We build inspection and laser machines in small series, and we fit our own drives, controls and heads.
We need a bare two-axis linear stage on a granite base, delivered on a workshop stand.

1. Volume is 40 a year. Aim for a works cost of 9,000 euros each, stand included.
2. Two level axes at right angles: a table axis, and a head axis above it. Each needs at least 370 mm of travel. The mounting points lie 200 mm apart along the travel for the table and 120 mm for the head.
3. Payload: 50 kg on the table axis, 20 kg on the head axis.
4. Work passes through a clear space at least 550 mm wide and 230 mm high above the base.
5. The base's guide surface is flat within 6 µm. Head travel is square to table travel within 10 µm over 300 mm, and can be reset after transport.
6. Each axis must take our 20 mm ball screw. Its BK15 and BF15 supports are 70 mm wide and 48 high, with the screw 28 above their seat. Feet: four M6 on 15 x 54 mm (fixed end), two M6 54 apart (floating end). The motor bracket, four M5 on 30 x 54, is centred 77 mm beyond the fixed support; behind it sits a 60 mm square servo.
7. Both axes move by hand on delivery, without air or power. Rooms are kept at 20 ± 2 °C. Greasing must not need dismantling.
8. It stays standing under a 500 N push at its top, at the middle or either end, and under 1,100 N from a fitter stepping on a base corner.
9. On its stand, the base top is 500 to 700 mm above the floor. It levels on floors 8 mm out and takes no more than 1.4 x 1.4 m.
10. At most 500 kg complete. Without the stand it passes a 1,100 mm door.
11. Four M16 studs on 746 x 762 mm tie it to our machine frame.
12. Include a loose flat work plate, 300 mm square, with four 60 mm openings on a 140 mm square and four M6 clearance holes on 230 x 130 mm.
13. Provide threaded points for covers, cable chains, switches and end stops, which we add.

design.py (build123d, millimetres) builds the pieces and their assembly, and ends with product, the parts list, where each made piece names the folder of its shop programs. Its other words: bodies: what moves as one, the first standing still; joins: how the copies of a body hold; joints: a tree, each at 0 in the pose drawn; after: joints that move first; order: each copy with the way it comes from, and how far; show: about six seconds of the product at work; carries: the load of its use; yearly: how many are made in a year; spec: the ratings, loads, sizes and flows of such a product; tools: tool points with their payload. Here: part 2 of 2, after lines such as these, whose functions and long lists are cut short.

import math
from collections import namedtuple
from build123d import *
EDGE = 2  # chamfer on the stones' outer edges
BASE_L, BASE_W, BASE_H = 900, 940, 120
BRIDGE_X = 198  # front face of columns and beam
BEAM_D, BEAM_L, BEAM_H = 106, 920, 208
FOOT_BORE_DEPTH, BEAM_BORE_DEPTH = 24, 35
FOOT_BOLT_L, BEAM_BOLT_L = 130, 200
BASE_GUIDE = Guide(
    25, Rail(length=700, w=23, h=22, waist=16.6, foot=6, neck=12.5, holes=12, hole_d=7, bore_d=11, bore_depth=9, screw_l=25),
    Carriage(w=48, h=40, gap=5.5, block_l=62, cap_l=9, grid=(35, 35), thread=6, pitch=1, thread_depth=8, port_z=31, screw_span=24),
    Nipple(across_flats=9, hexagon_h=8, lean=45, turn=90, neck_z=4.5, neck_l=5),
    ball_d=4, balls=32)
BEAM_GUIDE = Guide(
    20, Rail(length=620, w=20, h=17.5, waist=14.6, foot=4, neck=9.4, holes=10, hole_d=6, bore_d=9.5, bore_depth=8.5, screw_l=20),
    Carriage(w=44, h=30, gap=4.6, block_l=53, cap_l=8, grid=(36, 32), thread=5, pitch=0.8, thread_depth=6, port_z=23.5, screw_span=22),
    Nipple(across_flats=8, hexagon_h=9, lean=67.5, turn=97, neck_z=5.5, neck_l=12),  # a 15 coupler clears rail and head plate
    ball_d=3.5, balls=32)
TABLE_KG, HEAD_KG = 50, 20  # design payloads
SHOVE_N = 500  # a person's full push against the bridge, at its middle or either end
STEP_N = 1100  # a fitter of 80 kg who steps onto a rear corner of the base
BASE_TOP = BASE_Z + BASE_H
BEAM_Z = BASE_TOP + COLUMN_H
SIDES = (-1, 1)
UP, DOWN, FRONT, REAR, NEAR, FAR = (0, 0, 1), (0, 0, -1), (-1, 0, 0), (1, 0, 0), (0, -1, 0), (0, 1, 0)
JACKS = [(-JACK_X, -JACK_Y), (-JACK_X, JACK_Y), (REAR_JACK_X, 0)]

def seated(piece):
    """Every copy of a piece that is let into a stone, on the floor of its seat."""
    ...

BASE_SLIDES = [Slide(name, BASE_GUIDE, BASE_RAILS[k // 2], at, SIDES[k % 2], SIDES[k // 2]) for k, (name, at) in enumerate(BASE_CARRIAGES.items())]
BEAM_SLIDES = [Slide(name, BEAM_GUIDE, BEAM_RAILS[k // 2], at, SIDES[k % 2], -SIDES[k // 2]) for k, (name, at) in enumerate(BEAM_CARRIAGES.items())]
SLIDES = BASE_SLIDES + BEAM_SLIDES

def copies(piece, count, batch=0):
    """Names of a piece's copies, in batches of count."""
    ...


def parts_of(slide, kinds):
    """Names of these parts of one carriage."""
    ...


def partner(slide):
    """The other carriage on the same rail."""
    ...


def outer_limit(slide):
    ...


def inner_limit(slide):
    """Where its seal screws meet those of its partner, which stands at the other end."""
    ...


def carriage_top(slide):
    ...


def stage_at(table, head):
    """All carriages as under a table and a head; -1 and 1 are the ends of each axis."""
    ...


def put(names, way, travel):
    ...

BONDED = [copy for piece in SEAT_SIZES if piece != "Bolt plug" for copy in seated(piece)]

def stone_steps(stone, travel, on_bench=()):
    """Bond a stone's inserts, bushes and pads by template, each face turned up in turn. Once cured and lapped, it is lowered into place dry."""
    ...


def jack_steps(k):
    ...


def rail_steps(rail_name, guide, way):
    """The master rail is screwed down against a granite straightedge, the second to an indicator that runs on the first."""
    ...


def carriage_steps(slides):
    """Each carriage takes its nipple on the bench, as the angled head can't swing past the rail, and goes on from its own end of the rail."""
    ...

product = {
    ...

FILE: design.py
    "joins": [
        *[[copy.name, copy.stone, "glue"] for copy in BONDED],  # epoxy
        *[[name, f"Jack post-{k + 1}", "weld"] for k in range(len(JACKS))  # MIG
          for name in copies("Jack leg", 3, k) + copies("Jack nut", 1, k)],
        # The plugs' ribs are sold some 2 mm over the bore and fold back in it; they are drawn as fitted
        *[[f"Post plug-{k + 1}", f"Jack post-{k + 1}", "press"] for k in range(len(JACKS))],
        *[[f"Support pad-{k + 1}", f"Jack screw-{k + 1}", "rests"] for k in range(len(JACKS))],
        *[[copy.name, copy.stone, "rests"] for copy in seated("Bolt plug")],  # a suction cup lifts them off the beam bolts
        ["Work plate-1", "Base-1", "rests"],  # laid there for delivery, and lifted off before a table is fitted
    ],
    # The stage is sold as bare axes: no drive or cable is fitted. The rail stops keep the carriages on until the buyer fits his own.
    "joints": [{"name": s.name, "type": "slide", "on": "frame", "moves": s.name, "at": carriage_top(s), "axis": list(s.rail.x_dir),
                "range": sorted([outer_limit(s), inner_limit(s)]), "after": {partner(s).name: outer_limit(partner(s))}} for s in SLIDES],
    "tools": [{"on": parts_of(s, {"carriage block": 1})[0], "at": carriage_top(s), "payload_kg": kg}
              for s, kg in ((BASE_SLIDES[0], TABLE_KG), (BEAM_SLIDES[0], HEAD_KG))],
    "carries": [{"on": copies("Y carriage block", 4), "newtons": 10 * TABLE_KG},
                {"on": copies("X carriage block", 4), "newtons": 10 * HEAD_KG}],
    # Torques: M5 3.5 N m, M6 6 N m, M12 35 N m, which keep the epoxy under 5 MPa and the stone under 85 MPa at the washers.
    # The M12 bolts get theirs once the X carriages run square to the Y carriages; slackened, they let the bridge be squared again or lifted off.
    "order": [
        *[step for k in range(len(JACKS)) for step in jack_steps(k)],
        *stone_steps("Base-1", 50),
        *rail_steps("Base rail", BASE_GUIDE, UP),
        *carriage_steps(BASE_SLIDES),
        put(copies("Dowel", 4), UP, 30),
        *stone_steps("Near column-1", 60),
        *stone_steps("Far column-1", 60),
        put(copies("Thick washer", 8), DOWN, 40),
        put(copies("Column bolt", 8), DOWN, FOOT_BOLT_L + FOOT_BORE_DEPTH),
        put(copies("Dowel", 2, 2), UP, 30),
        *stone_steps("Beam-1", 60, on_bench=rail_steps("Beam rail", BEAM_GUIDE, FRONT)),  # the beam lies on its back for its rails
        *carriage_steps(BEAM_SLIDES),
        *[step for k, way in enumerate((UP, FRONT))  # stops against the rails' ends, on the base and then on the beam
          for step in (put(copies("Rail stop", 4, k), way, 40), put(copies("Stop screw", 8, k), way, 45))],
        put(copies("Thick washer", 4, 2), UP, 50),
        put(copies("Beam bolt", 4), UP, BEAM_BOLT_L + BEAM_BORE_DEPTH),
        put(copies("Bolt plug", 4), UP, 20),
        put(["Work plate-1"], UP, 80),
    ],
    "show": [
        {"move": stage_at(0, 0), "seconds": 0.8},
        {"move": stage_at(-1, -1), "seconds": 0.8},
        {"move": stage_at(-1, 1), "seconds": 1},
        {"move": stage_at(1, 1), "seconds": 1},
        {"move": stage_at(1, -1), "seconds": 1},
        {"move": stage_at(-1, 1), "seconds": 1},
        {"move": {s.name: 0 for s in SLIDES}, "seconds": 0.9},
    ],
    "spec": {"grams": 425000, "size": [None, None, BEAM_Z + BEAM_H],
             "loads": [*[{"on": "Beam-1", "newtons": SHOVE_N, "way": list(REAR), "at": [BRIDGE_X, side * (BEAM_L / 2 - EDGE), BEAM_Z + BEAM_H - EDGE]}
                         for side in (0, *SIDES)],
                       {"on": "Base-1", "newtons": STEP_N, "way": list(DOWN), "at": [BASE_L / 2 - EDGE, EDGE - BASE_W / 2, BASE_TOP]}]},
}
